**Kick-off memo: water-cooled helium compressor for a cryocooler**

Laboratories that cool detectors and vacuum pumps with a Gifford-McMahon cold head often have only an ordinary wall socket and a cooling-water tap. They need a water-cooled helium compressor that feeds one cold head in a closed loop and also powers its motor.

**Gas**
- At least 1.5 g/s, taken back at 8 bar and supplied at 21 bar (absolute).
- The head and its hoses are rated at 30 bar. If the head stops taking gas, the machine must start to relieve itself, without venting, before the pressure difference reaches 18 bar.
- The gas must be clean enough that nothing freezes out in the head. Cleaning service is due no more often than every 8,000 hours, on site, without losing the charge.

**Connections**
- Supply and return: self-sealing 1/2 male, 1-20 UNEF. Filling: self-sealing 1/4 male, 5/8-18 UNF.
- Water: G3/8 male, at least 4 l/min at 10 to 27 °C and up to 6 bar. It must leave below 40 °C.
- Mains: 230 V, 50 Hz, BS 1363 plug with a 13 A fuse. It must restart unattended after a mains cut.
- Cold-head motor: two phases at 60 Hz, 1.8 A each, from 24 V.

**Size and duty**
- It goes under a bench: at most 520 mm high, 520 wide and 650 deep over all fittings, cord and hoses aside.
- At most 80 kg with its liquids. One person must be able to roll it.
- It runs indoors, day and night.

**Business**
- 300 a year, at a works cost of £3,000.
- We're a small refrigeration-equipment works. There is £10,000 for dedicated tooling across the whole machine, and two skilled fitters to build it.

**Design reasoning**

**What one wall socket can compress**

At 8 bar and 27 °C helium weighs 1.28 g/l, so 1.5 g/s is 1.17 l/s. A two-pole motor turns at about 2880 rpm, or 48 turns a second, which needs 24.4 cm³ a turn with perfect filling. I choose 29.5 cm³, which leaves 17% for leakage and heating.

Ideal compression to 21 bar takes about 28 J a turn, or 4.4 N m. With losses I estimate 5.4, against the 5.6 N m of a 1.7 kW motor. A larger pump would use up that small margin. The motor takes 9 A and the controls 1 A.

**No shaft through the wall**

A belt-driven pump is easy to repair, but its shaft seal would leak helium day and night. Motor and pump therefore share a welded capsule, and the cost is that the pump can't be serviced.

A reciprocating pump of this displacement, say 36 bore by 29 stroke, would shake a 150 g piston with about 200 N (0.15 × 0.0145 × 302²). A rolling piston on an eccentric can be balanced by two brass weights on the rotor, and needs only one valve, a 0.3 mm reed. The cylinder is 60 bore by 34 high and the throw is 5.

The capsule stands on three rubber mounts. Tall loops in its suction and sump pipes, and two water hoses, let it move. I estimate that it twists at 30 Hz, below the 48 Hz of its torque.

**Helium gets hot, and a reed dislikes oil**

Dry compression would bring the gas from 27 to about 168 °C. Cooled oil is therefore injected into the suction gas. A reed valve bears little liquid, so I hold the oil to about 0.5% of displacement. A 0.5 mm jet passes about 0.45 l/min at 13 bar difference (0.7 × 0.196 mm² × 55 m/s), against 85 l/min swept.

That oil can't carry all the heat. A copper water coil of 7.8 turns, soldered to the capsule, takes more. Water passes the gas cooler first, then the oil cooler, then this coil. Thermal switches trip at 95 °C on the gas and 55 °C on the oil.

**A 0.015 mm gap without a precision factory**

An oil film is the pump's only seal. The piston must pass the bore at 0.015 mm, less than the parts' errors might add up to. The fitter shifts the main bearing until the gap gauges right, draws it tight, lines up the lower bearing while the shaft turns, then reams and dowels all three. Mating diameters are paired in grades of 0.003. This costs skilled time, but avoids still finer grinding.

The cylinder and bearings are grey iron, sand-cast, with 1.5° of draft and 2.5 mm of stock on the cylinder. The piston is 100Cr6, the shaft 16MnCr5 and the vane M2, all hardened and ground.

**A tank between pump and check valve**

Without a volume between them, the pump's strokes would reach the check valve 48 times a second. A 110 mm buffer tank separates the two. Oil can siphon into it at rest, so gas leaves through a U-shaped pipe whose mouth stands 117 mm above the tank's floor. A 1.5 mm hole in its foot meters the oil back.

**Clean gas, and a filter that leaves whole**

Glass wool in the separator catches mist, and a 0.2 mm jet returns its oil. About 1.05 litres of charcoal then takes the vapour. A cartridge in a fixed vessel would open the loop at each change. Instead the whole adsorber leaves, with a self-sealing coupling at each end. Its outlet is the supply connection itself. A slot in the front panel takes up the scatter of its welds.

**Letting pressure go**

One brass block holds the valves. The bypass spring presses with 31 N (2.58 N/mm × 12 mm) on a 5 mm seat, so it opens at 15.8 bar difference and sends gas back to the return side. A safety valve is set at 26 bar.

At 26 bar the hoop stress is 54 MPa where the capsule shell is thinnest, 3.2 mm (2.6 × 133 / 6.4). Its dished heads reach about 65 MPa at the knuckle (2.6 × 136 × 1.48 / 8). S235 yields at 235; the openings are still to be worked out.

A single-phase motor can't be relied on to start against 13 bar. A solenoid valve, open when unpowered, equalises both sides through a 2 mm seat before the control board starts the motor.

**Under a 520 mm bench**

Coolers standing on top of the vessels would reach 349 + 206 = 555 mm. The heavy units therefore stand side by side on one deck: capsule and coolers at the rear, separator and buffer in the middle, adsorber and electrics at the front. A galvanised partition keeps water and hot pipes from the electrics.

A flat 6 mm base plate would weigh 5.2 kg more than 3 mm sheet, out of the 8 kg that the mass limit leaves before cooling water. The base is a 3 mm tray with an 18 mm skirt. The cover is one folded U of 1.5 mm steel, 445 wide so that its first leg, 400 long, passes the brake's bending plane at 32 mm (45 / √2); the ram must be slimmer there. Its 400 slots must cool the electrics day and night without a fan, which is to be measured.

**Three hundred a year on £10,000 of tooling**

Separately sized vessels would need three spinning formers. All three are 110 by 4 mm tube, 200 long, so one former makes their six heads. The flat sheet parts are laser-cut and folded, and the cover is punched; neither needs press tools of its own. The brass blocks are milled from bar, and the copper pipes bent and brazed. Only the terminal's snap-on cover is moulded, with 3° of draft.

Bought parts include the motor set, coolers, couplings, valves, filter media, hoses, castors and electrical gear.

**Heat first, precision afterwards**

The coil is soldered to the bare shell before its seats are bored. The stator is shrunk in, the pump slid in, its pegs welded while water runs in the coil, and the heads welded on. Capsule and separator go on the base, then the buffer, coolers, blocks and pipes are brazed up. Flux is flushed out through the open jet rooms before jets, valves and couplings go in. Partition, adsorber, end panels, control panel and cord follow. The loop is proof-tested, filled with oil, evacuated and charged before the cover goes on.

**The brief's targets, one by one**

- **Flow:** to be tested. The pump sweeps 1.8 g/s and must deliver 83% of it.
- **Pressures:** the bypass opens at 15.8 bar by calculation, and under 18 if its spring is less than 14% too strong, a tolerance that its drawing still lacks. The safety valve stays under 30 bar even 10% above its setting, at 28.6; its capacity is to be tested.
- **Clean gas and 8,000 hours:** to be tested. The change without losing the charge is met by the self-sealing couplings, if the new adsorber comes filled to 16.5 bar.
- **Connections:** met.
- **Water:** met by calculation. If all 2.3 kW enters 4 l/min, it warms by 8 K, to 35 °C. The hoses bear 20 bar, against 6.
- **Mains:** the plug is met, and the running current is 10 A. Starting on the 13 A fuse and unattended restart are to be tested.
- **Cold-head drive:** provided at 1.8 A a phase; to be tested.
- **Size:** met, at 455 high, 455 wide over the screws and about 577 deep over the cord gland.
- **Mass:** met by estimate, at 72 kg plus less than 2 kg of cooling water; the first machine is to be weighed. Four castors rated at 40 kg each let one person roll it (80 × 9.81 × 0.05 = 39 N). The front two have brakes, since without them the machine could roll onto a foot or drag at its hoses. Their pedals pass 11 mm under the base's skirt, and when the machine is pushed under the bench they trail to the front, where they stand out 21 mm for a toe.
- **Cost:** not costed. Parts and labour must be priced against £3,000, formers, patterns and mould against £10,000, and the two fitters' hours counted. The shared vessel sizes, laser-cut sheet and single mould serve it.

The weak spots are the thin torque margin, the discharge temperature, the hand-set piston gap, and a check valve that may follow the cold head's 1.2 Hz pulse on short hoses. Before release all four must be measured: excess torque calls for a stronger motor, gas near 95 °C for more coil, a wrong gap for resetting before the dowels go in, a fluttering valve for a tighter dashpot.

design.py (build123d, millimetres) builds the pieces and their assembly, and ends with product, the parts list, where each made piece names the folder of its shop programs. Its other words: bodies: what moves as one, the first standing still; joins: how the copies of a body hold; joints: a tree, each at 0 in the pose drawn; stops: copies that meet at the end of a range; followers: pushed along until they touch; springs: their two ends; order: each copy with the way it comes from, and how far; show: about six seconds of the product at work; limbs: a latch, tab or flap that bends as part of its piece; yearly: how many are made in a year; spec: the ratings, loads, sizes and flows of such a product; drives: what moves each axis; harnesses: wires and cables with their ends, holds and runs, cut to length; fills: oil, gas, sand, potting or vacuum in a vessel, not drawn; tolerances: datums, sizes and fits that matter, by piece. Part 1 of 7:

FILE: design.py
"""Water-cooled helium compressor for a cryocooler. The control end is at -x."""

import math

from build123d import *


PX, NX, PY, NY, UP, DOWN = (Vector(v) for v in ((1, 0, 0), (-1, 0, 0), (0, 1, 0), (0, -1, 0), (0, 0, 1), (0, 0, -1)))
ON = (Align.CENTER, Align.CENTER, Align.MIN)
OVER = Rot(180, 0, 0)

# ---- Fasteners and standard faces, by thread size
CLEAR = {3: 3.6, 4: 4.5, 6: 7, 8: 9}
CLINCH_HOLE = {3: 4.2, 4: 5.4, 6: 8.7}
CLINCH_BODY = {4: (7.9, 2), 6: (11, 4)}
WASHER = {3: (3.2, 7, 0.5), 4: (4.3, 9, 0.8), 6: (6.4, 12, 1.6), 8: (8.4, 16, 1.6)}  # ISO 7089
NUT = {4: (7, 3.2), 6: (10, 5.2), 8: (13, 6.8)}  # ISO 4032
LOCK_NUT_H = {6: 7, 8: 9.2}  # ISO 7040
SPRING_WASHER, WASHER_SPLIT = {3: (5.7, 1.3, 0.8), 4: (7.6, 1.5, 0.9), 6: (11.8, 2.5, 1.6), 8: (14.8, 3, 2)}, 0.4  # DIN 127 B: outside, width, thickness
BUTTON = {4: (7.6, 2.2, 2.5), 6: (10.5, 3.3, 4)}  # ISO 7380: head, height, key
CAP_HEAD = {3: (5.5, 2.5), 4: (7, 3), 6: (10, 5)}  # ISO 4762: head, key
G14, G14_PITCH, G14_CORE, G14_L = 13.16, 1.337, 11.8, 12  # ISO 228 G1/4
G38, G38_PITCH = 16.66, 1.337  # ISO 228 G3/8
FINE_PITCH = 1.5  # of the M12, M16 and M20 fittings
UNDERCUT, UNDERCUT_W = 2.3, 2  # a male thread's relief, off the diameter, and the width of its floor
RING_LAND, RING_RAMP = 1, 1.2  # a ramp leads the sealing ring out of the relief onto a land, which centres it
THREAD_START = RING_LAND + RING_RAMP + UNDERCUT_W
LEAD_IN = 0.5  # chamfer at the mouths of sockets, threads and seats
RING_T = 1.5  # DIN 7603 copper sealing rings
TAB = (6.3, 0.8, 8)  # DIN 46244 push-on tab
LUG_T, EARTH_STUD_L = 0.8, 20  # a ring terminal and a spring washer lie between two earth nuts
EARTH_PAD, STAR_WASHER = 20, (6.4, 11, 0.7, 8)  # bare metal round each earth stud; DIN 6797 A under its first nut: hole, outside, thickness, teeth
LARGE_WASHER = (18, 6.4, 1.6)  # ISO 7093 M6

# ---- Cabinet
LENGTH, TOP, SKIRT = 500, 455, 55
WIDTH, MIDDLE_Y = 445, 5
SHEET, END_T = 1.5, 2  # cover and partition; end panels, which bear the pull of the hoses
BRACKET_T = 2
COVER_R = 2
SLOT_L, SLOT_W = 16, 3
SLOT_PITCH, SLOT_ROW, SLOT_COLUMNS, SLOT_ROWS = 19.5, 15.25, 20, 5
SLOT_BANKS = ((5, 374), (5, 174))  # x, z of each bank's middle
COVER_SCREW_X, COVER_SCREW_Z = 237.5, (120, 395)
FRONT, REAR = -LENGTH / 2, LENGTH / 2
SIDE = WIDTH / 2 - SHEET  # inside of the cover
BASE_T, BASE_SIDE = 3, SIDE - 0.5
END_TOP = 448
END_FLANGE, END_FOOT = 25, 30
END_BOLT_X, END_BOLT_Y = 232, [MIDDLE_Y + y for y in (-195, -105, 105, 195)]
MOUNT_NOTCH = 36  # in the rear panel's foot

# ---- Castors
CASTOR_X, CASTOR_Y = 191, 145
CASTOR_TRAILS = (-76, 8, -76, 8)  # where each wheel trails, from +x
WHEEL_D, WHEEL_W, TREAD_W, HUB_D, CASTOR_TRAIL = 50, 20, 16, 25, 27
FORK_GAP, FORK_T, AXLE_D, AXLE_AF = 26, 2, 5, 8
CASTOR_H, CASTOR_PLATE, CASTOR_PLATE_T, CASTOR_HOLES = 70, 60, 2, 48
RACE_D, RACE_H, CASTOR_STUD_L = 40, 8, 15
PEDAL, PEDAL_W = ((14, -17), (31, -17), (56, -28.7), (80, -28.7)), 20  # underside of a front castor's brake pedal, which swivels clear under the skirt
PEDAL_PIVOT, PEDAL_PIN_D, PEDAL_EYE, PEDAL_SWING = (14, 0, -18), 4, 7, 4.9  # this swing lays its slope on the tread
DECK = CASTOR_H + BASE_T  # top of the base

# ---- Control panel; places are y, z
PANEL_T, PANEL_TOP = 2, 443
PANEL_Y, PANEL_BOTTOM = (-206, -8), 122  # it ends over the cord's gland, and comes off without it
FACE = FRONT - PANEL_T
WINDOW = ((-199, 138), (-28, 138), (-28, 433), (-189, 433), (-189, 305), (-199, 305))  # in the front panel
ROW_Z = 375
CORNER_SCREWS = [(-197.5, ROW_Z + k * 50) for k in (1, 0, -1)]
SINK_Y, SINK_PITCH = -181.5, 40
SINK_SCREWS = [(SINK_Y, ROW_Z + k * SINK_PITCH) for k in (1, 0, -1)]
EDGE_SCREWS = [(-16, z) for z in (430, 280, 130)]  # into the partition
FOOT_SCREW = (-120, 130)
LAMPS = [(-131, ROW_Z + k * 30) for k in (1, 0, -1)]  # power, low pressure, high temperature
LAMP_D, LAMP_BEZEL, LAMP_LENS = 8, 10, 5
METER_AT, METER_BEZEL, METER_WINDOW = (-89, ROW_Z), (36, 24, 3), (28, 6)
METER_LENS = (5.3, 0.8)  # width and crown of the bar that magnifies the figures
METER_BODY, METER_TABS = (33, 22, 34), (-8, 8)
PANEL_STUD = (-166, 412.5)
RESET_AT, RESET_BEZEL, RESET_H = (-186, 226), 18, 5.5
RESET_D, RESET_STROKE = 16, 1.5
SWITCH_AT, SWITCH_COLLAR, SWITCH_COLLAR_H = (-160, 183), 27, 14.5
GRIP, GRIP_DROP, INDEX_W = (10, 30, 16), 5, 3
SWITCH_D, SWITCH_BODY = 22, (43, 43, 42)
GLAND_AT, GLAND_AF, GLAND_H, GLAND_DOME = (-160, 102), 22, 26, 6.5
GLAND_D = 20  # M20 x 1.5
GLAND_SEAL, GLAND_GRIP = (15, 10, 10), 1.4  # outside, length and place of the insert that the dome nut squeezes onto the cord
SPIRAL_R, SPIRAL_DROOP, SPIRAL_TURNS = 100, 25, 5
SPIRAL_D, SPIRAL_RIB = (23.5, 18), (7.4, 4)  # outside at the nut and at the end; the rib's root and crest
GLAND_BORE = 10
HEAD_SOCKET_AT, HEAD_SOCKET_D, HEAD_POLES = (-65, 182.5), 20, 4
REMOTE_SOCKET_AT, REMOTE_SOCKET_D, REMOTE_POLES = (-65, 290), 16, 4
LAMP_DEPTH, RESET_DEPTH, SOCKET_DEPTH = 18, 24, 14
PANEL_PLAY = 0.3  # of a barrel in its hole

# ---- Mains cord, tied in a hank
CORD_D, HANK_QUARTERS = 8.5, 16
CORD_INSIDE = 20  # of jacket behind the panel
PLUG_PLACE = Pos(-318, -248, 126) * Rot(0, 0, 12) * Rot(0, -17, 0) * Rot(-36, 0, 0)
PLUG_PINS, LINE_PIN, EARTH_PIN, PIN_SLEEVE = 22.2, (6.35, 4, 17.7), (4, 8, 22.7), 9  # BS 1363
PLUG_W, PLUG_H, PLUG_NOSE, PLUG_NOSE_R, PLUG_BACK, PLUG_TAIL = 35, 18.5, -32, 45, 14, (0, 26, 10)
GUARD_W, GUARD_T, PLUG_CAP_W, PLUG_CAP_T = 50, 3, 41, 3
HANK = [  # turn by turn; between two turns the cord passes the tie
    [(-373, -173, 50), (-406, -192, 29), (-440, -194, 13), (-471, -151, 5), (-451, -119, 10), (-389, -119, 36), (-323, -150, 69), (-294, -185, 90)],
    [(-348, -257, 80), (-396, -244, 50), (-443, -209, 23), (-468, -176, 15), (-453, -132, 18), (-404, -125, 35), (-330, -176, 76)],
    [(-356, -247, 80), (-404, -238, 57), (-443, -219, 43), (-466, -174, 31), (-448, -136, 29), (-402, -132, 47), (-346, -160, 88)],
    [(-355, -262, 89), (-399, -252, 70), (-437, -230, 57), (-458, -196, 47), (-443, -160, 46), (-412, -149, 58), (-380, -158, 82), (-348, -180, 100)],
]
TIE_PLACE = Pos(-319, -228, 98) * Rot(95, -23, -3)
STRAND_R, STRAND_ANGLES, STRAND_L = 5.1, (330, 210, 90), 10  # where the turns lie in the tie
TIE_STRAP, TIE_LOCK, TIE_TAIL = (2.5, 0.9), 4.5, ((36, 13), (64, 7))  # width and thickness; the tail's middle and tip

# ---- Electrical bay
BAY_X, BAY_Y, BAY_EDGE, BAY_TOP, BAY_FLANGE, BAY_LIP = -85, -4.5, -213, END_TOP - 2 * END_T, 22, 14  # outside of the partition
BAY_WALL = BAY_X - SHEET
BAY_BOLTS = [(BAY_X + 13, y) for y in (-195, -40)]
GROMMET_HOLE = 20
MOTOR_GROMMET, SIGNAL_GROMMET = (BAY_X, -32, 322), (-185, BAY_Y, 410)
RAIL_Y, RAIL_Z, RAIL_L, RAIL_SCREW_PITCH = -112, 250, 194, 150  # EN 60715 rail 35 x 7.5
RAIL_W, RAIL_H = 35, 7.5
RAIL_TERMINAL, CONTROL_BREAKER = (6.2, 48, 42, 33, 31.5), (17.8, 85, 68, 45, 44)  # width, height, depth, nose, shoulder
MOTOR_BREAKER, CONTACTOR = (45, 89, 72, 45, 44), (45, 85, 97, 51, 68)
BREAKER_POLES, CONTACTOR_POLES = 3, 5  # the contactor's last two are its auxiliary contact and its coil
TRIP_CLAMPS, TRIP_DEPTH = (12, 18), 64  # of the motor breaker's auxiliary contact, in its nose
TERMINAL_YS = [-198 + k * RAIL_TERMINAL[0] for k in range(5)]  # start, run, earth, line, neutral
EARTH_POLE = 2  # this terminal clamps the rail, and earths the partition through it
FUSE_Y, BREAKER_Y, CONTACTOR_Y = -155, -118, -66  # along the rail
LINK_Y = (BREAKER_Y + CONTACTOR_Y) / 2  # the breaker's link climbs between the two
END_STOP = (6, 46, 28, 24, 18)
END_STOP_YS = [y + side * (width + END_STOP[0]) / 2
               for y, width, side in ((TERMINAL_YS[0], RAIL_TERMINAL[0], -1), (TERMINAL_YS[-1], RAIL_TERMINAL[0], 1), (CONTACTOR_Y, CONTACTOR[0], 1))]
POWER_AT, POWER_CASE, POWER_HOLES, POWER_TAPPED = (-172, 195), (159, 97, 30), (117, 77), 3.5  # the 24 V supply hangs on the partition, terminals down
POWER_STRIP, STRIP_Y, STRIP_POLES, STRIP_PITCH = (17, 68, 20), -12, 7, 9.5  # line, neutral, earth, two minus, two plus; the screws face the bay's open side
POWER_VENTS, VENT_D, VENT_PITCH = (16, 10), 5, 8
CAPACITOR_AT, CAPACITOR_D, CAPACITOR_H, CAPACITOR_STUD = (-125, -184, DECK), 50, 92, 12
CAPACITOR_TABS = [Pos(x, 0, CAPACITOR_H) * Rot(0, 0, 90) for x in (8, -8)]
BASE_EARTHS = [(-207, -105, CASTOR_H), (-207, -50, CASTOR_H), (-195, -200, CASTOR_H)]  # for the cord, the rail and the control panel
COVER_TAB_AT, WELD_TAB = (-35, 105), (8, 2)  # earth tab low on the near wall, at hand once the cover is lifted clear; its foot
COVER_LEAD_AT = (-57, -203, DECK)  # the tab on the base from which the cover's lead starts
BOND_TABS = {"Front": ((-235, -60), (-210, -22)), "Rear": ((235, 160), (200, 195))}  # earth tabs on an end panel's foot and on the base
TIE_MOUNT = (19, 4.5)  # side and height
RISER_X, TRUNK_Y, PHASES_Y = -108, -114, -90  # where the low-voltage bundles climb the partition and the control panel
BOARD_T, BOARD_R, BOARD_HOLE = 1.6, 2, 3.2
CONTROL_BOARD, CONTROL_BOARD_AT, CONTROL_STANDOFF = (120, 95), (-92, 388), 10
DRIVE_BOARD, DRIVE_BOARD_X, DRIVE_STANDOFF = (90, 90), -180, 5
THERMAL_PAD = (40, 30, 6)  # the board squeezes it to the height of its pillars
BOARD_MARGIN = 5  # edge to screw
SINK_L, SINK_H, SINK_T, SINK_TAPPED = 120, 100, 8, 9
FIN_T, FIN_H, FIN_PITCH, FINS = 2, 16, 10, 10

# ---- Tubes: outside, wall, bend radius, socket depth
LOW_TUBE = (12, 1.2, 30, 10)  # return side
HIGH_TUBE = (10, 1, 25, 10)  # supply side and water
OIL_TUBE = (6, 1, 12, 8)  # oil, gauge and fill lines
BRAZE_PLAY = 0.1
WATER_HOSE, HOSE_LAP = (17, 3.5), 22  # outside and wall; it is pushed so far over its nipple
NIPPLE_D, NIPPLE_L, BARB = 13, 25, (11, 5.5, 3)  # the socket's outside, the length beyond the tube; crest, pitch and count of the barbs
HOSE_CLIP, CLIP_HOUSING, CLIP_SCREW_AF = (9, 0.6), (13, 11, 8), 7  # worm-drive clip: width and thickness of its band
BOSS_OUT, BOSS_IN = 16, 6  # a boss stands so far out of and into its wall
SUMP_BOSS_IN = 3  # it ends within the wall, clear of the tool that bores the shell
GAS_BOSS, OIL_BOSS = (20, 16), (14, 10)  # collar, and the hole in the wall
WELD_PLAY, WELD_BEVEL, SLEEVE_GAP = 0.2, 2, 0.5
BACKING_T, BACKING_H, BACKING_GAP = 1.5, 9, 1  # split ring that centres a head and backs its weld
RING_SEAT, RING_SEAT_L, RING_PLAY = 1, 5, 0.3  # heads and tubes are bored so much wider for it, and so deep

# ---- Capsule; heights are over the floor, the pump's angles from the vane
CAPSULE_X, CAPSULE_Y, VANE_ANGLE = 150, 100, 340
SHELL_D, SHELL_T, SHELL_Z, SHELL_L = 140, 4, 123, 236  # the closing weld lies well above the winding
SHELL_BORE = SHELL_D - 2 * SHELL_T
SHELL_WAIST = 130  # the tube's own bore, left as a shoulder for cylinder and stator
CAPSULE_HEAD = (SHELL_D, SHELL_T, 20, 37)  # outside, wall, knuckle, height
CAPSULE_LOW, CAPSULE_HIGH = SHELL_Z - CAPSULE_HEAD[3], SHELL_Z + SHELL_L + CAPSULE_HEAD[3]
SHELL_GRIP = (139.4, 43)  # band over the coil, turned true with the motor's seat, by which the tube is held to bore the pump's
SHRINK = 0.1  # of the stator in the shell, which the gas widens by 0.025
CYLINDER_D = SHELL_BORE - 0.04  # the pump slides in cold, and is turned until the stub enters
PEG_D, PEG_L, PEG_HEAD, PEG_PRESS, PEG_ANGLES = 10, 12, (15, 2), 0.025, (20, 110, 230)  # steel pegs in the iron lobes, welded to the shell
WALL_PLAY, SEAT_RELIEF = 1, 1  # of stub and pegs in the shell's holes, and before the floors of their seats
MOUNT_R, MOUNT_ANGLES, MOUNT_D, MOUNT_H, MOUNT_STUD = 88, (90, 210, 330), 30, 20, 20
CAPSULE_FOOT_T, CAPSULE_FOOT_R = 4, 66
BORE_D, CYLINDER_H, CYLINDER_Z, THROW = 60, 34, 140, 5  # 29 cm3 a turn, which takes 5.4 N m at most
PUMP_D, FLANGE_T, PUMP_BOLT_HOLE = 104, 12, 6.6
CAST_STOCK, DRAFT = 2.5, 1.5  # of the pump's castings
LOBES = ((-52, 32), (98, 122), (218, 242))  # where the cylinder bears on the shell
PUMP_BOLT_R, PUMP_BOLT_ANGLES, DOWEL_ANGLES = 41, (55, 140, 215, 285), (100, 250)
DOWEL_D, DOWEL_L = 6, 50
JOURNAL_D, ECCENTRIC_D, RUNNING, VANE_PLAY, END_PLAY = 22, 36, 0.02, 0.03, 0.015  # gaps that the injected oil keeps flooded
PISTON_GAP = 0.015  # to the bore; it is set at assembly, and a tenth of the injected oil keeps it flooded
PISTON_D = BORE_D - 2 * THROW - 2 * PISTON_GAP
MAIN_HUB, LOWER_HUB = (36, 32, 52), (36, 32, 32)  # root, tip, height
VANE_T, VANE_L, VANE_TIP_R = 5, 28, 4
VANE_NOTCH, VANE_NOTCH_W, VANE_NOTCH_R = 11.5, 20, 3  # the spring's seat
PISTON_H = CYLINDER_H - 2 * END_PLAY
SLOT_END, SLOT_RELIEF = 55, 10
VANE_SPRING = (14, 1.2, 8, 34)  # outside, wire, active coils, free length; 10 to 23 N, or 220 to 490 MPa
SPRING_BORE, SPRING_FLOOR, SPRING_END = 14.5, 36, 62.5
SPRING_SEAT, SEAT_PRESS = (16, 2.5), 0.03  # disc that is pressed in behind the spring, and shut in by the shell
VANE_TIP = PISTON_D / 2 - THROW
VANE_SEAT = VANE_TIP + VANE_L - VANE_NOTCH
VANE_SPRING_L = SPRING_END - VANE_SEAT
SUCTION_ANGLE, SUCTION_D, STUB_D, STUB_R, STUB_COLLAR = -35, 14, 16, (50, 95), (21, 2)
SUCTION_Z, STUB_L = CYLINDER_Z + CYLINDER_H / 2, STUB_R[1] - STUB_R[0]
PORT_ANGLE, PORT_D, PORT_NOTCH = 20, 9, 3  # discharge port, on the bore's edge
REED_ANGLE, REED_L, REED_T, REED_W, REED_WAIST, REED_LIFT = 110, 28, 0.3, 13, 7, 9
REED_FLOOR, REED_POCKET, REED_ROOT, STOP_T, STOP_W = 5.5, 15, 7, 2, 14.4
STOP_R = 130  # the reed rolls onto this curve, which holds it to 240 MPa at 1.7 of lift
REED_KNEE = REED_ROOT + STOP_R * math.tan(math.radians(REED_LIFT / 2))
VALVE_ROOM_D, VALVE_ROOM_H = 23, 8.5  # the gas passes the reed's tip here
MOAT_R, MOAT_BALL, MOAT_DEPTH = 7.25, 8, 0.4  # a round groove leaves the reed's seat standing as a ring 1 wide
MUFFLER_D, MUFFLER_H, MUFFLER_T, MUFFLER_R = 65, 11, 1.2, 2.5
MUFFLER_FLANGE, MUFFLER_MOUTH = 100, 40  # the gas leaves between mouth and hub
SHAFT_Z, SHAFT_TOP, ROTOR_BORE, PRESS = 104, 340, 20, 0.04
ECCENTRIC_H, NECK_R, NOSE_D = 33.5, 1, 19  # the grinding wheel runs out in round necks
SLINGER_D, SLINGER_T, SLINGER_THREAD, CENTRE_D = 62, 1.5, 13, 8
OIL_BORE, OIL_BORE_L, OIL_HOLE_D, OIL_HOLES = 10, 95, 3, (130, SUCTION_Z, 190)
OIL_GROOVES, GROOVE_R, GROOVE_DEPTH = ((112, 135), (145, 169), (180, 228)), 2, 0.7  # from and to, in each journal
PICKUP_D, PICKUP_L, PICKUP_COLLAR, PICKUP_NOSE, PICKUP_HOLE = 12, 10, 15, 8, 5
PADDLE, PADDLE_ROOT = (9.6, 50, 1), 4  # spins the oil up the shaft
STACK_Z, STACK_H, ROTOR_D, AIR_GAP, END_RING_H, WINDING_H = 232, 90, 67, 0.5, 8, 24
SHAFT_D, SHAFT_L, ROTOR_SEAT_D = JOURNAL_D - RUNNING, SHAFT_TOP - SHAFT_Z, ROTOR_BORE + PRESS
ECCENTRIC, ROTOR_SEAT = ((z - SHAFT_Z, z - SHAFT_Z + height) for z, height in ((CYLINDER_Z, ECCENTRIC_H), (STACK_Z, STACK_H)))  # from and to, on the shaft
NECKS = ((JOURNAL_D, ECCENTRIC[0] - NECK_R - 0.2), (JOURNAL_D, ECCENTRIC[1] + NECK_R), (ROTOR_SEAT_D, ROTOR_SEAT[0] + NECK_R))  # diameter and height of their middles
JOURNAL_SKINS = (SHAFT_D / 2, (ECCENTRIC_D - RUNNING) / 2 - THROW, SHAFT_D / 2)  # on the side of the oil holes
STATOR_SLOTS, STATOR_FLATS = 24, 125  # oil drains down the flats
STATOR_SLOT_R, STATOR_SLOT, WINDING_R, WINDING_W = 44, (16, 5.5), 46, 21
PROTECTOR, PROTECTOR_ANGLE = (12, 24, 7), -55  # laced onto the upper end winding, in its common lead
WEIGHT_R, WEIGHT_SCREW_R, WEIGHT_SCREW_ANGLE, WEIGHT_COUNTERBORE = (20, 33), 26.5, 45, 8
LOWER_WEIGHT, UPPER_WEIGHT = (23.5, 18), (7.5, 3)  # thickness and screw's grip; they balance 2.6 kg mm of eccentric and piston
TERMINAL_D, TERMINAL_RIM, TERMINAL_PIN_R, TERMINAL_PIN_H = 30, 8, 8, 24
BEAD = (8.5, 3.2, 6)  # glass seal of each pin
TERMINAL_ANGLES = (60, 180, 300)  # common, start, run
HOOD_D, HOOD_H, HOOD_WALL, HOOD_DRAFT, HOOD_WINDOW = 46, 34, 2, 3, (24, 30)  # the terminal's cover
HOOD_ARM, HOOD_SLIT, HOOD_CATCH, HOOD_CATCH_Z = (10, 20), 6, 0.7, 2.7
FENCE_D, FENCE_H, FENCE_LEDGE, FENCE_GROOVE = 52, 9, 2, 3  # ring round the terminal, into which the cover snaps
FENCE_BORE, FENCE_MOUTH, FENCE_GROOVE_D = HOOD_D - 2 * HOOD_WALL, HOOD_D + 0.4, HOOD_D + 2
DISCHARGE_TILT, EARTH_TILT, SUMP_ANGLE = 17, 18, 240  # from upright and from +x
FILLER_PLUG, FILLER_TAPPED = (18, 3, 12, 6), 15  # DIN 908 G1/4: collar, its height, length, key
COIL_Z, COIL_PITCH, COIL_SWEEP, COIL_TAIL = 193, 14, 7 * 360 + 285, 35  # from the muffler to a little below the top of the stator; it takes the heat that the oil leaves
COIL_H = COIL_PITCH * COIL_SWEEP / 360
COIL_R = (SHELL_D + HIGH_TUBE[0] + BRAZE_PLAY) / 2

# ---- Vessels
ADSORBER, BUFFER, SEPARATOR = Vector(-160, 135), Vector(-10, 135), Vector(-10, -135)
VESSEL_D, VESSEL_T, VESSEL_Z, VESSEL_L = 110, 4, 119, 200
VESSEL_BORE = VESSEL_D - 2 * VESSEL_T
VESSEL_HEAD = (VESSEL_D, VESSEL_T, 15, 30)
VESSEL_LOW, VESSEL_HIGH = VESSEL_Z - VESSEL_HEAD[3], VESSEL_Z + VESSEL_L + VESSEL_HEAD[3]
FOOT_T, FOOT_H, FOOT_W, FOOT_TOP, FOOT_L, FOOT_HOLES = 3, 20, 80, 94, 148, 128
FOOT_HOLE = 9  # a welded vessel finds its place before its bolts are drawn tight
LOW_Z, BRANCH_Z, GAS_Z, OVER_Z = 137, 279, 300, 405  # levels of ports and pipes
DISC_T = 2
ELEMENT_Z, ELEMENT_H = 183, 120
END_FELT_H = 3.5  # seals each end of the element's layers, squeezed from 5
LAYER_H = ELEMENT_H - 2 * END_FELT_H
CORE_D, COARSE_D, MESH_D, SLEEVE_D, PERFORATED_T = 28, 46, 49, 76, 0.8
SLEEVE_BORE = SLEEVE_D - 2 * PERFORATED_T
PERFORATION, PERFORATION_PITCH, CORE_HOLES, SLEEVE_HOLES = 5, 14, 6, 14
BED_Z, WOOL_H, CHARCOAL_H, FELT_H = 126, 20, 130, 5  # the wool is packed down from 30, and keeps the granules tight
BED_TOP = BED_Z + DISC_T + WOOL_H + CHARCOAL_H + 2 * FELT_H
BED_HOLES = ((16, 8), (29, 14), (42, 20))  # radius, count

# ---- Coolers
COOLER_X, COOLER_W, COOLER_L, COOLER_T, COOLER_STUB = 228, 76, 206, 55, 18
COOLER_PORTS, COOLER_STUDS = (42, 172), 70
GAS_COOLER_Y, OIL_COOLER_Y = -156, -66
COOLER_Z, HIGH_Z = LOW_Z + COOLER_PORTS[1] / 2, LOW_Z + COOLER_PORTS[1]
COOLER_BRACKET_W, COOLER_WEB, COOLER_FLANGE = 170, (-107, 58), 30  # the web's ends are from the coolers' middle
COOLER_FOOT, COOLER_BOLTS = (16, 44), 146  # the foot's heel and toe, before the web

# ---- Valve block and suction block; ports are measured from the -x end
RETURN_Y, SIDE_LINE_Y = 46, 6
BLOCK_X, BLOCK_Z, BLOCK = -185, 264, (140, 30, 60)
SWITCH_PORT, SOLENOID_PORT, FILL_PORT, BYPASS_PORT, OUTLET_PORT = 22, 58, 77, 95, 122
BLOCK_LOW, BLOCK_HIGH, HIGH_GALLERY_L = GAS_Z - BLOCK_Z, BRANCH_Z - BLOCK_Z, BLOCK[0] - SOLENOID_PORT  # levels of the return and the supply gallery
BLOCK_BOLTS, BLOCK_TAPPED, BLOCK_BRACKET, BLOCK_BRACKET_DROP, BRACKET_STUD_L = (10, 35), 11, (45, 50), 35, 15
SUCTION_X, SUCTION_BLOCK, SUCTION_FLOOR = 32, (76, 44, 45), 24  # gallery and jets lie so far over its underside
SUCTION_Y = OIL_COOLER_Y + COOLER_PORTS[0] / 2
PLUG_FACE, SUCTION_GALLERY = -16, 18  # across the block, from the line of the strainers and bolts
JET_PORTS = (56, 24)  # injection, drain
SUCTION_BOLTS, STAND_MARGIN, STAND_WEB, STAND_FOOT = (38, 60), 9, 16, 28  # the suction block's bracket
CAP_D, CAP_THREAD, CAP_TAPPED, CAP_AF, CAP_H, CHAMBER_D = 16, 11, 12, 22, 9, 14.5  # M16 x 1.5
POPPET_HEAD, POPPET_STEM, POPPET_L, POPPET_LIFT = 8, 5, 40, 3  # from the cone's apex
POPPET_TIP, SPRING_GUIDE_L = 3, 16
BYPASS_POPPET = (12, 7.5, 0.1)  # head, spring's guide, play of the stem
CHECK_POPPET = (13.5, 5.6, 0.05)  # the flow round its wide head holds it on its stop, and its stem is a dashpot in the cap's blind hole
LOW_GALLERY, HIGH_GALLERY, PORT_WAY, OIL_WAY = 10, 8, 6, 4  # drillings in the blocks
BYPASS_SEAT, CHECK_SEAT = 5, 9
CHECK_MOUTH = CHECK_SEAT + 0.8  # a coned seat; the buffer lies between it and the pump, whose strokes then don't shut it
CAVITY_FLOOR, CAVITY_D, CAVITY_LEAD_IN = 31, 10, (11.2, 60)  # for the solenoid's cartridge: a reamed bore under the chamber; mouth and angle of its cone
CAGE_D, CAGE_L, CAGE_FLOOR, CAGE_HOLE, CAGE_INLET = CAVITY_D - 0.1, 40.5, 28, 3, (4, 10)  # lengths are from the cartridge's shoulder
O_RING, O_RING_Z, O_RING_GROOVE = 1.5, -37, (7.6, 2)  # squeezed by a fifth; root and width of its groove
PLUNGER_D, PLUNGER_TOP, PLUNGER_END_D = 7, 27, 5.5
PAD_FACE, PAD_BACK, PAD_T = 3.8, 4.6, 2  # the soft tip, dovetailed into the plunger
SOLENOID_SEAT, SEAT_CREST, SEAT_H = 2, 2.6, 1.5  # 16 bar lifts the pad with 8.5 N at most, against the coil's 15
SOLENOID_LIFT, SEAT_BITE = 1.5, 0.2  # the end of the stroke sinks the seat into the pad
PAD_Z = SEAT_H + SOLENOID_LIFT - SEAT_BITE - CAGE_FLOOR
COIL_TABS = [Plane((-10, -21, z), NY, NX).location for z in (19, 29)]  # on the solenoid
SWITCH_TABS, PRESSURE_SWITCH_H, THERMAL_SWITCH_H = (-5, 5), 32, 12
BYPASS_SPRING = (10.5, 1.2, 10, 33)  # opens at 16 bar, when the return has fallen to 5
CHECK_SPRING = (6.7, 0.4, 28, 23)  # fully open at 0.02 bar, which half the flow gives
POPPET_SPRING_L = POPPET_L - CAP_THREAD - POPPET_HEAD
JET_D = 0.5  # 0.4 l/min: the 0.5% of its displacement that a pump with a reed valve bears
DRAIN_JET_D, JET_L, JET_WAY = 0.2, 1.5, 2
JET_THREADS = ((6, 1), (5, 0.8))  # unlike, so that the two can't change places
JET_HEAD, JET_SLOT, JET_SHANK, JET_NECK = (9, 4), (1.2, 1.5), 8, 2  # a jet's head seals on the floor of its room
JET_ROOM, JET_ROOM_TAPPED = 20, 13  # behind a G1/4 plug
CLIP_W, CLIP_T = 10, 0.4  # spring clips of the thermal switches
STRAINER_L, OIL_CHECK_L, OIL_CHECK_Z = 62, 50, 190
DRAIN_ANGLE, DRAIN_RISER_R, DRAIN_OVER_Z = 30, 95, 280

# ---- Service connections on the far half of the front; places are y, z
HELIUM_COUPLING = (25.4, 1.27, 30, 30, 20, 11)  # self-sealing 1/2, 1-20 UNEF: thread, pitch, its length, flats, rear thread, mouth
FILL_COUPLING = (15.88, 1.411, 24, 19, 12, 6)  # self-sealing 1/4, 5/8-18 UNF
COUPLING_HEX, COUPLING_LIFT, JAM_NUT_H, GASKET_T = 16, 4, 6, 1.8
TOOTHED_T, TOOTHED_RIM, TOOTHED_PLAY, TEETH, TOOTH_GAP = 1, 4.5, 0.4, 12, 2  # lock washers under the bulkhead nuts
ADAPTER_THREAD, ADAPTER_HEX, ADAPTER_L = 12, 8, 22
OUTLET_FACE, OUTLET_WAY = 28, 10  # of the adsorber
SUPPLY_SLOT = (30, 27)  # in the front panel; it takes up the scatter of the welded adsorber
POST_W, POST_NECK, POST_CAP = 25, (24, 10), 14  # square post on the adsorber's crown, which bears the spanners at its inlet
SUPPLY_AT, RETURN_AT, FILL_AT = (ADSORBER.Y, GAS_Z), (RETURN_Y, GAS_Z), (RETURN_Y, 200)
WATER_Z, WATER_IN_Y, WATER_OUT_Y, WATER_THREAD = 100, 14, 52, 24
SADDLE_X, SADDLE_L, SADDLE_T, SADDLE_CAP_H, SADDLE_GAP, SADDLE_BOLT_L = -90, 62, 15, 16, 1, 55  # clamp of the two water pipes
SADDLE_H = WATER_Z - DECK
RETURN_ADAPTER = (HELIUM_COUPLING[4], FINE_PITCH, ADAPTER_THREAD, 30, LOW_TUBE)  # thread, pitch, its length, flats, tube
FILL_ADAPTER = (FILL_COUPLING[4], FINE_PITCH, ADAPTER_THREAD, 18, OIL_TUBE)
WATER_FITTING = (G38, G38_PITCH, WATER_THREAD, 22, HIGH_TUBE)
GAUGE_AT, GAUGE_D, GAUGE_BEZEL, GAUGE_DEPTH, GAUGE_STUDS, GAUGE_SOCKET = (90.5, 400), 63, 68, 28, 44, 56
GAUGE_STEM, GAUGE_THREAD, GAUGE_MOUTH, GAUGE_FITTING_L, GAUGE_CLAMP_W = 16, (-38, -50), -40, 29, 28  # the fitting's mouth screws onto that thread
GAUGE_RING, GAUGE_FLOOR = (9.5, 5.2), GAUGE_THREAD[1] - RING_T  # EN 837-1 flat seal on the end of the stem
GAUGE_SWEEP, GAUGE_BAR, CHARGE_BAR, SUPPLY_BAR, RELIEF_BAR = 270, 40, 16.5, 21, 26
GAUGE_SCALE_R, GAUGE_TICKS = 27.5, ((1, 3, 0.5), (5, 6, 0.9))  # bar between ticks, their length and width
GAUGE_READING = GAUGE_SWEEP * CHARGE_BAR / GAUGE_BAR
HOSE_ANGLE, ELBOW_ANGLE, HOSE_Z = -15, 55, 425  # the hose lies in a bow, so that its coupling can be backed off
ELBOW_L, HOSE_R, HOSE_D = 50, 100, 16


# ---- Modelling helpers
def polar(r, angle, z=0):
    return Vector(r * math.cos(math.radians(angle)), r * math.sin(math.radians(angle)), z)


def at(point, way=UP):
    """A place whose z points along way; on a wall its y points up."""
    across = UP.cross(Vector(way))
    return Plane(point, across if across.length > 1e-6 else PX, way).location


def spot(place, x=0, y=0, z=0):
    return (place * Pos(x, y, z)).position


def towards(place, way=UP):
    return spot(place, *way) - place.position


def grid(across, along):
    return [(i * across / 2, j * along / 2) for j in (-1, 1) for i in (-1, 1)]


def rod(d, length, place=Location(), mode=Mode.ADD):
    with Locations(place):
        Cylinder(d / 2, length, align=ON, mode=mode)


def block(size, place=Location(), mode=Mode.ADD):
    with Locations(place):
        Box(*size, align=ON, mode=mode)


def bore(d, depth, point, way):
    rod(d, depth, at(point, way), Mode.SUBTRACT)


def drill(d, depth, point, way):
    """A blind hole that ends in the drill's point."""
    bore(d, depth, point, way)
    with Locations(at(point, way) * Pos(0, 0, depth)):
        Cone(d / 2, 0, 0.3 * d, align=ON, mode=Mode.SUBTRACT)


def lead_in(d, point, way):
    with Locations(at(point, way)):
        Cone(d / 2 + LEAD_IN, d / 2, LEAD_IN, align=ON, mode=Mode.SUBTRACT)


def countersink(mouth, angle, point, way):
    with Locations(at(point, way)):
        Cone(mouth / 2, 0, mouth / 2 / math.tan(math.radians(angle / 2)), align=ON, mode=Mode.SUBTRACT)


def tapped(d, pitch, depth, point, way):
    drill(round(d - pitch, 1), depth + 3 * pitch, point, way)
    bore(d, depth, point, way)
    lead_in(d, point, way)


def socket(tube, point, way):
    bore(tube[0] + BRAZE_PLAY, tube[3], point, way)
    lead_in(tube[0] + BRAZE_PLAY, point, way)


def pierce(d, points, way):
    """Holes through sheet at points on or near it."""
    with Locations(*[at(p, way) for p in points]):
        Cylinder(d / 2, 10, mode=Mode.SUBTRACT)


def turned(*corners, mode=Mode.ADD):
    """A section given as diameter, height, revolved about z."""
    with BuildSketch(Plane.XZ, mode=Mode.PRIVATE) as section:
        Polygon(*[(d / 2, z) for d, z in corners], align=None)
    revolve(section.sketch, Axis.Z, mode=mode)


def hexagon(flats, z, height, mode=Mode.ADD):
    with BuildSketch(Plane.XY.offset(z), mode=Mode.PRIVATE) as outline:
        RegularPolygon(flats / 2, 6, major_radius=False)
    extrude(outline.sketch, height, mode=mode)


def slab(size, radius, place=Location(), mode=Mode.ADD):
    with BuildSketch(Plane(place), mode=Mode.PRIVATE) as outline:
        RectangleRounded(size[0], size[1], radius)
    extrude(outline.sketch, size[2], mode=mode)


def sheet_section(plane, corners, t, r=None):
    """Sheet of thickness t, lying left of the line through corners, with inside bend radius r."""
    r, face = r or t, [Vector(c) for c in corners]
    lefts = [UP.cross((b - a).normalized()) for a, b in zip(face, face[1:])]
    back = [p + (a + b) * (t / (1 + a.dot(b))) for p, a, b in zip(face, [lefts[0], *lefts], [*lefts, lefts[-1]])]
    with BuildSketch(plane, mode=Mode.PRIVATE) as section:
        Polygon(*face, *back[::-1], align=None)
        for k in range(1, len(face) - 1):
            outer, inner = (face[k], back[k]) if lefts[k - 1].cross(lefts[k]).Z > 0 else (back[k], face[k])
            fillet(section.vertices().sort_by_distance(inner)[0], r)
            fillet(section.vertices().sort_by_distance(outer)[0], r + t)
    return section.sketch


def folded(plane, corners, t, length, r=None):
    extrude(sheet_section(plane, corners, t, r), length, dir=plane.z_dir)


def ring(outside, inside, height):
    with BuildPart() as piece:
        with BuildSketch():
            Circle(outside / 2)
            Circle(inside / 2, mode=Mode.SUBTRACT)
        extrude(amount=height)
    return piece.part


def pipe(route, tube):
    """A tube bent through the corners of route, with its origin at the first."""
    d, wall, radius = tube[:3]
    corners = [Vector(p) - Vector(route[0]) for p in route]
    with BuildPart() as piece:
        with BuildLine() as centre:
            FilletPolyline(*corners, radius=radius) if len(corners) > 2 else Line(*corners)
        with BuildSketch(Plane(at(corners[0], corners[1]))):
            Circle(d / 2)
            Circle(d / 2 - wall, mode=Mode.SUBTRACT)
        sweep(path=centre.wire())
    return piece.part


def sag(radius, d):
    """How far the rim of a hole d lies under the pole of a crown."""
    return radius - math.sqrt(radius ** 2 - (d / 2) ** 2)


def seat(radius, depth):
    """The hole in which a crown sinks by depth."""
    return 2 * math.sqrt(2 * radius * depth - depth ** 2)


def clear_way(tube):
    """The drilling behind a tube's socket."""
    return tube[0] - 2


def chamber_depth(seat_d):
    """From the block's face to the floor on which a poppet seats."""
    return POPPET_L - RING_T - seat_d / 2


# ---- Places
def on_panel(where):
    return at((FACE, *where), NX)


def behind_front(where):
    return at((FRONT + END_T, *where), NX)


def on_wall(centre, d, angle, z):
    return at(centre + polar(d / 2, angle, z), polar(1, angle))


def on_crown(centre):
    return at(centre + UP * (VESSEL_HIGH - sag(VESSEL_D, GAS_BOSS[1])))


def on_rail(y):
    return at((BAY_WALL - RAIL_H, y, RAIL_Z), NX)


def in_pump(z):
    return Pos(CAPSULE_X, CAPSULE_Y, z) * Rot(0, 0, VANE_ANGLE)


def in_boss(place, tube):
    """Where a tube bottoms in a boss."""
    return spot(place, z=BOSS_OUT - tube[3])


def above(places, height):
    return [p * Pos(0, 0, height) for p in places]


def behind(places, depth):
    return [p * Pos(0, 0, -depth) * OVER for p in places]


CASTORS = [Pos(x, MIDDLE_Y + y, CASTOR_H) for x, y in grid(2 * CASTOR_X, 2 * CASTOR_Y)]
FORKS = [p * Rot(0, 0, a) for p, a in zip(CASTORS, CASTOR_TRAILS)]
AXLE = Pos(CASTOR_TRAIL, 0, WHEEL_D / 2 - CASTOR_H) * Rot(90, 0, 0)
PEDAL_PIN = Pos(*PEDAL_PIVOT) * Rot(90, 0, 0)
CASTOR_SEATS = [p * Pos(x, y, -CASTOR_PLATE_T) * OVER for p in CASTORS for x, y in grid(CASTOR_HOLES, CASTOR_HOLES)]
COVER_SEATS = [at((i * COVER_SCREW_X, MIDDLE_Y + j * WIDTH / 2, z), PY * j) for i in (-1, 1) for j in (-1, 1) for z in COVER_SCREW_Z]
END_SEATS = [Pos(i * END_BOLT_X, y, CASTOR_H) * OVER for i in (-1, 1) for y in END_BOLT_Y]
BAY_SEATS = [Pos(x, y, DECK + SHEET) for x, y in BAY_BOLTS]
VESSELS = (BUFFER, SEPARATOR, ADSORBER)
FOOT_SEATS = [Pos(v.X, v.Y + j * FOOT_HOLES / 2, DECK + FOOT_T) for v in VESSELS for j in (-1, 1)]
POWER = Plane((POWER_AT[0], BAY_Y - SHEET, POWER_AT[1]), DOWN, NY).location
POWER_SEATS = behind([POWER * Pos(x, y) for x, y in grid(*POWER_HOLES)], SHEET)
SADDLE = at((SADDLE_X, (WATER_IN_Y + WATER_OUT_Y) / 2, WATER_Z), PX)
SADDLE_SEAT = Pos(spot(SADDLE, 0, SADDLE_CAP_H, SADDLE_T / 2))
STAND_SEATS = [Pos(SUCTION_X + x, SUCTION_Y - STAND_WEB - STAND_FOOT + STAND_MARGIN, DECK + BRACKET_T) for x in SUCTION_BOLTS]
COOLER_MIDDLE = at((COOLER_X, (GAS_COOLER_Y + OIL_COOLER_Y) / 2, COOLER_Z), PX)
COOLER_FOOT_SEATS = [Pos(spot(COOLER_MIDDLE, i * COOLER_BOLTS / 2, CASTOR_H - COOLER_Z, -sum(COOLER_FOOT) / 2 - BRACKET_T)) * OVER for i in (-1, 1)]
BASE_SEATS = END_SEATS + BAY_SEATS + STAND_SEATS + COOLER_FOOT_SEATS
BASE_NUTS = [Pos(p.position.X, p.position.Y, CASTOR_H) * OVER for p in [*BAY_SEATS, *FOOT_SEATS, *STAND_SEATS, SADDLE_SEAT]]
PANEL_SEATS = [on_panel(p) for p in (*CORNER_SCREWS, FOOT_SCREW, *EDGE_SCREWS, *SINK_SCREWS)]
PANEL_NUTS = behind(PANEL_SEATS[:4], PANEL_T + END_T) + behind(PANEL_SEATS[4:7], PANEL_T + END_T + SHEET)
GLAND = at((FRONT, *GLAND_AT), NX)
CORD_END = spot(GLAND, z=-CORD_INSIDE)
RAIL = at((BAY_WALL, RAIL_Y, RAIL_Z), NX)
RAIL_SEATS = [RAIL * Pos(i * RAIL_SCREW_PITCH / 2, 0, 1) for i in (-1, 1)]

TIE_MOUNTS = {  # the copy that each sticks to, and its place
    **{name: ("Base-1", at((x, y, DECK))) for name, x, y in (("deck", -150, -130), ("feed foot", -160, -75))},
    **{name: ("Partition-1", at((BAY_WALL, y, z), NX)) for name, y, z in (("wall", -142, 135), ("feed head", -105, 135), ("link", LINK_Y, 305))},
    **{name: ("Partition-1", at((RISER_X, BAY_Y - SHEET, z), NY)) for name, z in (("riser toe", 135), ("riser foot", 205), ("riser head", 305))},
    "corner": ("Partition-1", at((BAY_X - 17, BAY_Y, 378), PY)),
    **{name: ("Partition-1", at((BAY_X, -175, z), PX)) for name, z in (("cover foot", 185), ("cover head", 330))},
    **{name: ("Front panel-1", at((FRONT + 14, MIDDLE_Y - SIDE + END_T, z), PY)) for name, z in (("post foot", 150), ("post head", 262))},
    **{name: ("Control panel-1", at((FRONT, y, z), PX)) for name, y, z in (("trunk head", TRUNK_Y, 400), ("trunk middle", TRUNK_Y, 335), ("trunk foot", TRUNK_Y, 265),
                                                                           ("phase head", PHASES_Y, 310), ("phase foot", PHASES_Y, 230), ("bond", PANEL_STUD[0], 340))},
}
CONTROL_PLACE = at((BAY_X - CONTROL_STANDOFF, *CONTROL_BOARD_AT), NX)
CONTROL_SEATS = [CONTROL_PLACE * Pos(x, y) for x, y in grid(*(s - 2 * BOARD_MARGIN for s in CONTROL_BOARD))]
SINK = Pos(FRONT, SINK_Y, ROW_Z)
DRIVE_PLACE = at((DRIVE_BOARD_X, SINK_Y + SINK_T / 2 + DRIVE_STANDOFF, ROW_Z), PY)
DRIVE_SEATS = [DRIVE_PLACE * Pos(x, y) for x, y in grid(*(s - 2 * BOARD_MARGIN for s in DRIVE_BOARD))]
BOARD_SEATS = above(CONTROL_SEATS + DRIVE_SEATS, BOARD_T)
SINK_END_HOLES = [UP * (z - ROW_Z) for _, z in SINK_SCREWS]
SINK_FACE_HOLES = [spot(SINK.inverse() * p, z=-DRIVE_STANDOFF) for p in DRIVE_SEATS]

CAPSULE = Vector(CAPSULE_X, CAPSULE_Y)
MOUNTS = [Pos(CAPSULE + polar(MOUNT_R, a, DECK)) for a in MOUNT_ANGLES]
MOUNT_SEATS = behind(MOUNTS, BASE_T) + above(MOUNTS, MOUNT_H + CAPSULE_FOOT_T)
PUMP_TOP = in_pump(CYLINDER_Z + CYLINDER_H)
PUMP_SEATS = [in_pump(z) * Pos(polar(PUMP_BOLT_R, a)) * turn for z, turn in ((CYLINDER_Z - FLANGE_T, OVER), (CYLINDER_Z + CYLINDER_H + FLANGE_T + MUFFLER_T, Rot())) for a in PUMP_BOLT_ANGLES]
PORT = polar(BORE_D / 2, PORT_ANGLE)
REED_SEAT = Pos(PORT - polar(REED_L, REED_ANGLE) + UP * REED_FLOOR) * Rot(0, 0, REED_ANGLE)
REED = PUMP_TOP * REED_SEAT
WEIGHTS = [in_pump(STACK_Z - END_RING_H) * OVER, in_pump(STACK_Z + STACK_H + END_RING_H) * Rot(0, 0, 180)]
WEIGHT_HOLES = [polar(WEIGHT_SCREW_R, k * WEIGHT_SCREW_ANGLE) for k in (-1, 1)]
WEIGHT_SEATS = [place * Pos(p + UP * grip) for place, (_, grip) in zip(WEIGHTS, (LOWER_WEIGHT, UPPER_WEIGHT)) for p in WEIGHT_HOLES]
ROTOR_HOLES = [(p - UP * END_RING_H, UP) for p in WEIGHT_HOLES] + [(UP * (STACK_H + END_RING_H) - p, DOWN) for p in WEIGHT_HOLES]
DISCHARGE_ON_HEAD, FILLER_ON_HEAD = (Pos(0, 0, SHELL_D) * Rot(0, 0, turn) * Rot(0, 180 - DISCHARGE_TILT, 0) * Pos(0, 0, SHELL_D - sag(SHELL_D, GAS_BOSS[1])) for turn in (0, -90))
TOP_HEAD = Pos(CAPSULE + UP * CAPSULE_HIGH) * OVER
TERMINAL = Pos(CAPSULE + UP * (CAPSULE_HIGH - sag(SHELL_D, TERMINAL_D)))
FENCE = Pos(CAPSULE + UP * (CAPSULE_HIGH - sag(SHELL_D, FENCE_BORE)))
TERMINAL_PINS = [TERMINAL * Pos(polar(TERMINAL_PIN_R, a)) for a in TERMINAL_ANGLES]

DISCHARGE, FILLER = TOP_HEAD * DISCHARGE_ON_HEAD, TOP_HEAD * FILLER_ON_HEAD
FILLER_SEAT = FILLER * Pos(0, 0, BOSS_OUT + RING_T)
CAPSULE_EARTH = TOP_HEAD * Pos(0, 0, SHELL_D) * Rot(EARTH_TILT - 180, 0, 0) * Pos(0, 0, SHELL_D)
EARTH_STUDS = [*map(Pos, BASE_EARTHS), on_panel(PANEL_STUD) * OVER]
EARTH_PADS = above(EARTH_STUDS[:-1], BASE_T) + above(EARTH_STUDS[-1:], PANEL_T)
EARTH_SEATS = above(EARTH_PADS, STAR_WASHER[2]) + above([CAPSULE_EARTH], 1)
EARTH_LUGS = above(EARTH_SEATS, NUT[6][1] + LUG_T)
COVER_TAB = at((COVER_TAB_AT[0], MIDDLE_Y - SIDE, COVER_TAB_AT[1]), PY) * Rot(0, 0, 90)
EARTH_TABS = [Pos(*p, z) for pair in BOND_TABS.values() for p, z in zip(pair, (DECK + END_T, DECK))] + [Pos(COVER_LEAD_AT)]
SUMP = on_wall(CAPSULE, SHELL_D, SUMP_ANGLE, LOW_Z)
STUB = on_wall(CAPSULE, 2 * STUB_R[0], VANE_ANGLE + SUCTION_ANGLE, SUCTION_Z)
PEGS = [on_wall(CAPSULE, SHELL_D - 2 * PEG_L, VANE_ANGLE + a, SUCTION_Z) for a in PEG_ANGLES]
PROTECTOR_SEAT = Pos(CAPSULE + polar(WINDING_R, PROTECTOR_ANGLE, STACK_Z + STACK_H + WINDING_H)) * Rot(0, 0, PROTECTOR_ANGLE)
SHELL_SEATS = (CYLINDER_Z + CYLINDER_H - SHELL_Z, STACK_Z - SHELL_Z)
SHELL_PORTS = [(STUB_D + WALL_PLAY, VANE_ANGLE + SUCTION_ANGLE, SUCTION_Z - SHELL_Z), (OIL_BOSS[1], SUMP_ANGLE, LOW_Z - SHELL_Z)]  # hole, angle, height on the tube
PEG_PORTS = [(PEG_D + WALL_PLAY, VANE_ANGLE + a, SUCTION_Z - SHELL_Z) for a in PEG_ANGLES]
BUFFER_PORTS = [(GAS_BOSS[1], -90, SUCTION_Z - VESSEL_Z)]
SEPARATOR_PORTS = [(GAS_BOSS[1], 0, LOW_Z - VESSEL_Z), (GAS_BOSS[1], 90, BRANCH_Z - VESSEL_Z), (OIL_BOSS[1], DRAIN_ANGLE, LOW_Z - VESSEL_Z)]
ADSORBER_PORTS = [(GAS_BOSS[1], 180, GAS_Z - VESSEL_Z)]
BUFFER_OUT = on_wall(BUFFER + UP * VESSEL_Z, VESSEL_D, *BUFFER_PORTS[0][1:])
SEPARATOR_IN, SEPARATOR_BRANCH, SEPARATOR_DRAIN = (on_wall(SEPARATOR + UP * VESSEL_Z, VESSEL_D, *port[1:]) for port in SEPARATOR_PORTS)
LAYERS = Pos(SEPARATOR + UP * (ELEMENT_Z + END_FELT_H))

COOLERS = [at((COOLER_X, y, COOLER_Z), NX) for y in (GAS_COOLER_Y, OIL_COOLER_Y)]
COOLER_STUD_SEATS = [p * Pos(0, j * COOLER_STUDS / 2, -BRACKET_T) * OVER for p in COOLERS for j in (-1, 1)]
COOLER_SEATS = [COOLER_MIDDLE * Pos(i * COOLER_BOLTS / 2, COOLER_WEB[1] + COOLER_FLANGE / 2 + BRACKET_T, REAR - COOLER_X) for i in (-1, 1)]

VALVE_BLOCK = Pos(BLOCK_X, RETURN_Y, BLOCK_Z)
BLOCK_SEATS = [VALVE_BLOCK * Pos(x, 0, -BRACKET_T) * OVER for x in BLOCK_BOLTS]
BRACKET_SEATS = [at((BLOCK_X + x, BAY_Y + BRACKET_T, BLOCK_Z - BLOCK_BRACKET_DROP), PY) for x in BLOCK_BOLTS]
SUCTION = Pos(SUCTION_X, SUCTION_Y, SUCTION_Z - SUCTION_FLOOR)
SUCTION_SEATS = [SUCTION * Pos(x, 0, -BRACKET_T) * OVER for x in SUCTION_BOLTS]
CAPS = [VALVE_BLOCK * Pos(BYPASS_PORT, 0, BLOCK[2] + RING_T), VALVE_BLOCK * at((BLOCK[0] + RING_T, 0, BLOCK_LOW), PX)]
SOLENOID = VALVE_BLOCK * Pos(SOLENOID_PORT, 0, BLOCK[2] + RING_T)
PRESSURE_SWITCH = VALVE_BLOCK * Pos(SWITCH_PORT, 0, BLOCK[2] + RING_T)
SAFETY_VALVE = VALVE_BLOCK * Pos(BYPASS_PORT, 0, -RING_T) * OVER
JET_MOUTHS = [at((x, PLUG_FACE, SUCTION_FLOOR), NY) for x in JET_PORTS]
ORIFICES, JET_PLUGS = (above([SUCTION * p for p in JET_MOUTHS], z) for z in (-JET_ROOM, RING_T))
STRAINERS = [SUCTION * Pos(x, 0, SUCTION_BLOCK[2] - OIL_TUBE[3]) for x in JET_PORTS]
OIL_CHECK = Pos(SEPARATOR + polar(DRAIN_RISER_R, DRAIN_ANGLE, OIL_CHECK_Z))

ADAPTER_DROP = COUPLING_HEX + RING_T
ADAPTER_REACH = ADAPTER_DROP + ADAPTER_L
OUTLET_L = ADSORBER.X - VESSEL_D / 2 - (FRONT + END_T + ADAPTER_DROP)
HOSE_WAY, ELBOW_WAY = polar(1, HOSE_ANGLE), polar(1, ELBOW_ANGLE)
POST = on_crown(ADSORBER) * Rot(0, 0, HOSE_ANGLE)
POST_H = HOSE_Z - POST.position.Z
POST_WAY_TOP = POST_H - 4  # the long drilling ends in the side port
COUPLINGS = [behind_front(SUPPLY_AT), behind_front(RETURN_AT), at(spot(POST, POST_W / 2 + OUTLET_L + ADAPTER_DROP, 0, POST_H), HOSE_WAY)]
HOSE_END = COUPLINGS[2] * Pos(0, 0, HELIUM_COUPLING[2])
FILL = behind_front(FILL_AT)
WATER = [behind_front((y, WATER_Z)) for y in (WATER_IN_Y, WATER_OUT_Y)]
GAUGE = at((FRONT, *GAUGE_AT), NX)
GAUGE_SEATS = [GAUGE * Pos(i * GAUGE_STUDS / 2, 0, -GAUGE_DEPTH - SHEET) * OVER for i in (-1, 1)]

# ---- Pipe runs, from corner to corner
PORT_X = COOLER_X - COOLER_T - COOLER_STUB + HIGH_TUBE[3]  # where pipes bottom in the coolers
GAS_Y, GAS_WATER_Y, OIL_WATER_Y = GAS_COOLER_Y + COOLER_PORTS[0] / 2, GAS_COOLER_Y - COOLER_PORTS[0] / 2, OIL_COOLER_Y - COOLER_PORTS[0] / 2
DROP_X, LINK_X, OIL_SWITCH_X = 110, 85, 128  # planes in which pipes cross, and the place of the oil's thermal switch
LOOP_RISE, SUMP_LEAD, WATER_RAMP_Y, GAUGE_TURN_X = 52, 45, -130, -163
# On its mounts, tall loops and two water hoses the capsule twists at 30 Hz, well under the 48 Hz of its torque
STUB_LEAD, SUCTION_LOOP, SUMP_LOOP = 82, (141, 360), (129, -8, 265)
FEED_TOP, FEED_HOSE_R = 200, 100
OUTFLOW_XS, OUTFLOW_HOSE_R = (40, 14, -35), 60  # the corners of that hose, and the tip of its nipple
SUCTION_KNEE, SUMP_KNEE = spot(STUB, z=STUB_LEAD), spot(SUMP, z=SUMP_LEAD)
LOOP = spot(DISCHARGE, z=LOOP_RISE)
COIL = Pos(CAPSULE + UP * COIL_Z) * Rot(0, 0, -90)
COIL_TOP = COIL * Rot(0, 0, COIL_SWEEP)
COIL_IN = at(spot(COIL_TOP, COIL_R, COIL_TAIL + NIPPLE_L, COIL_H), towards(COIL_TOP, PY))
COIL_OUT = at(spot(COIL, COIL_R, -COIL_TAIL - NIPPLE_L), NX) * Rot(0, 0, 180)
FEED_KNEE = spot(COIL_IN, z=(OIL_WATER_Y - COIL_IN.position.Y) / towards(COIL_IN).Y)
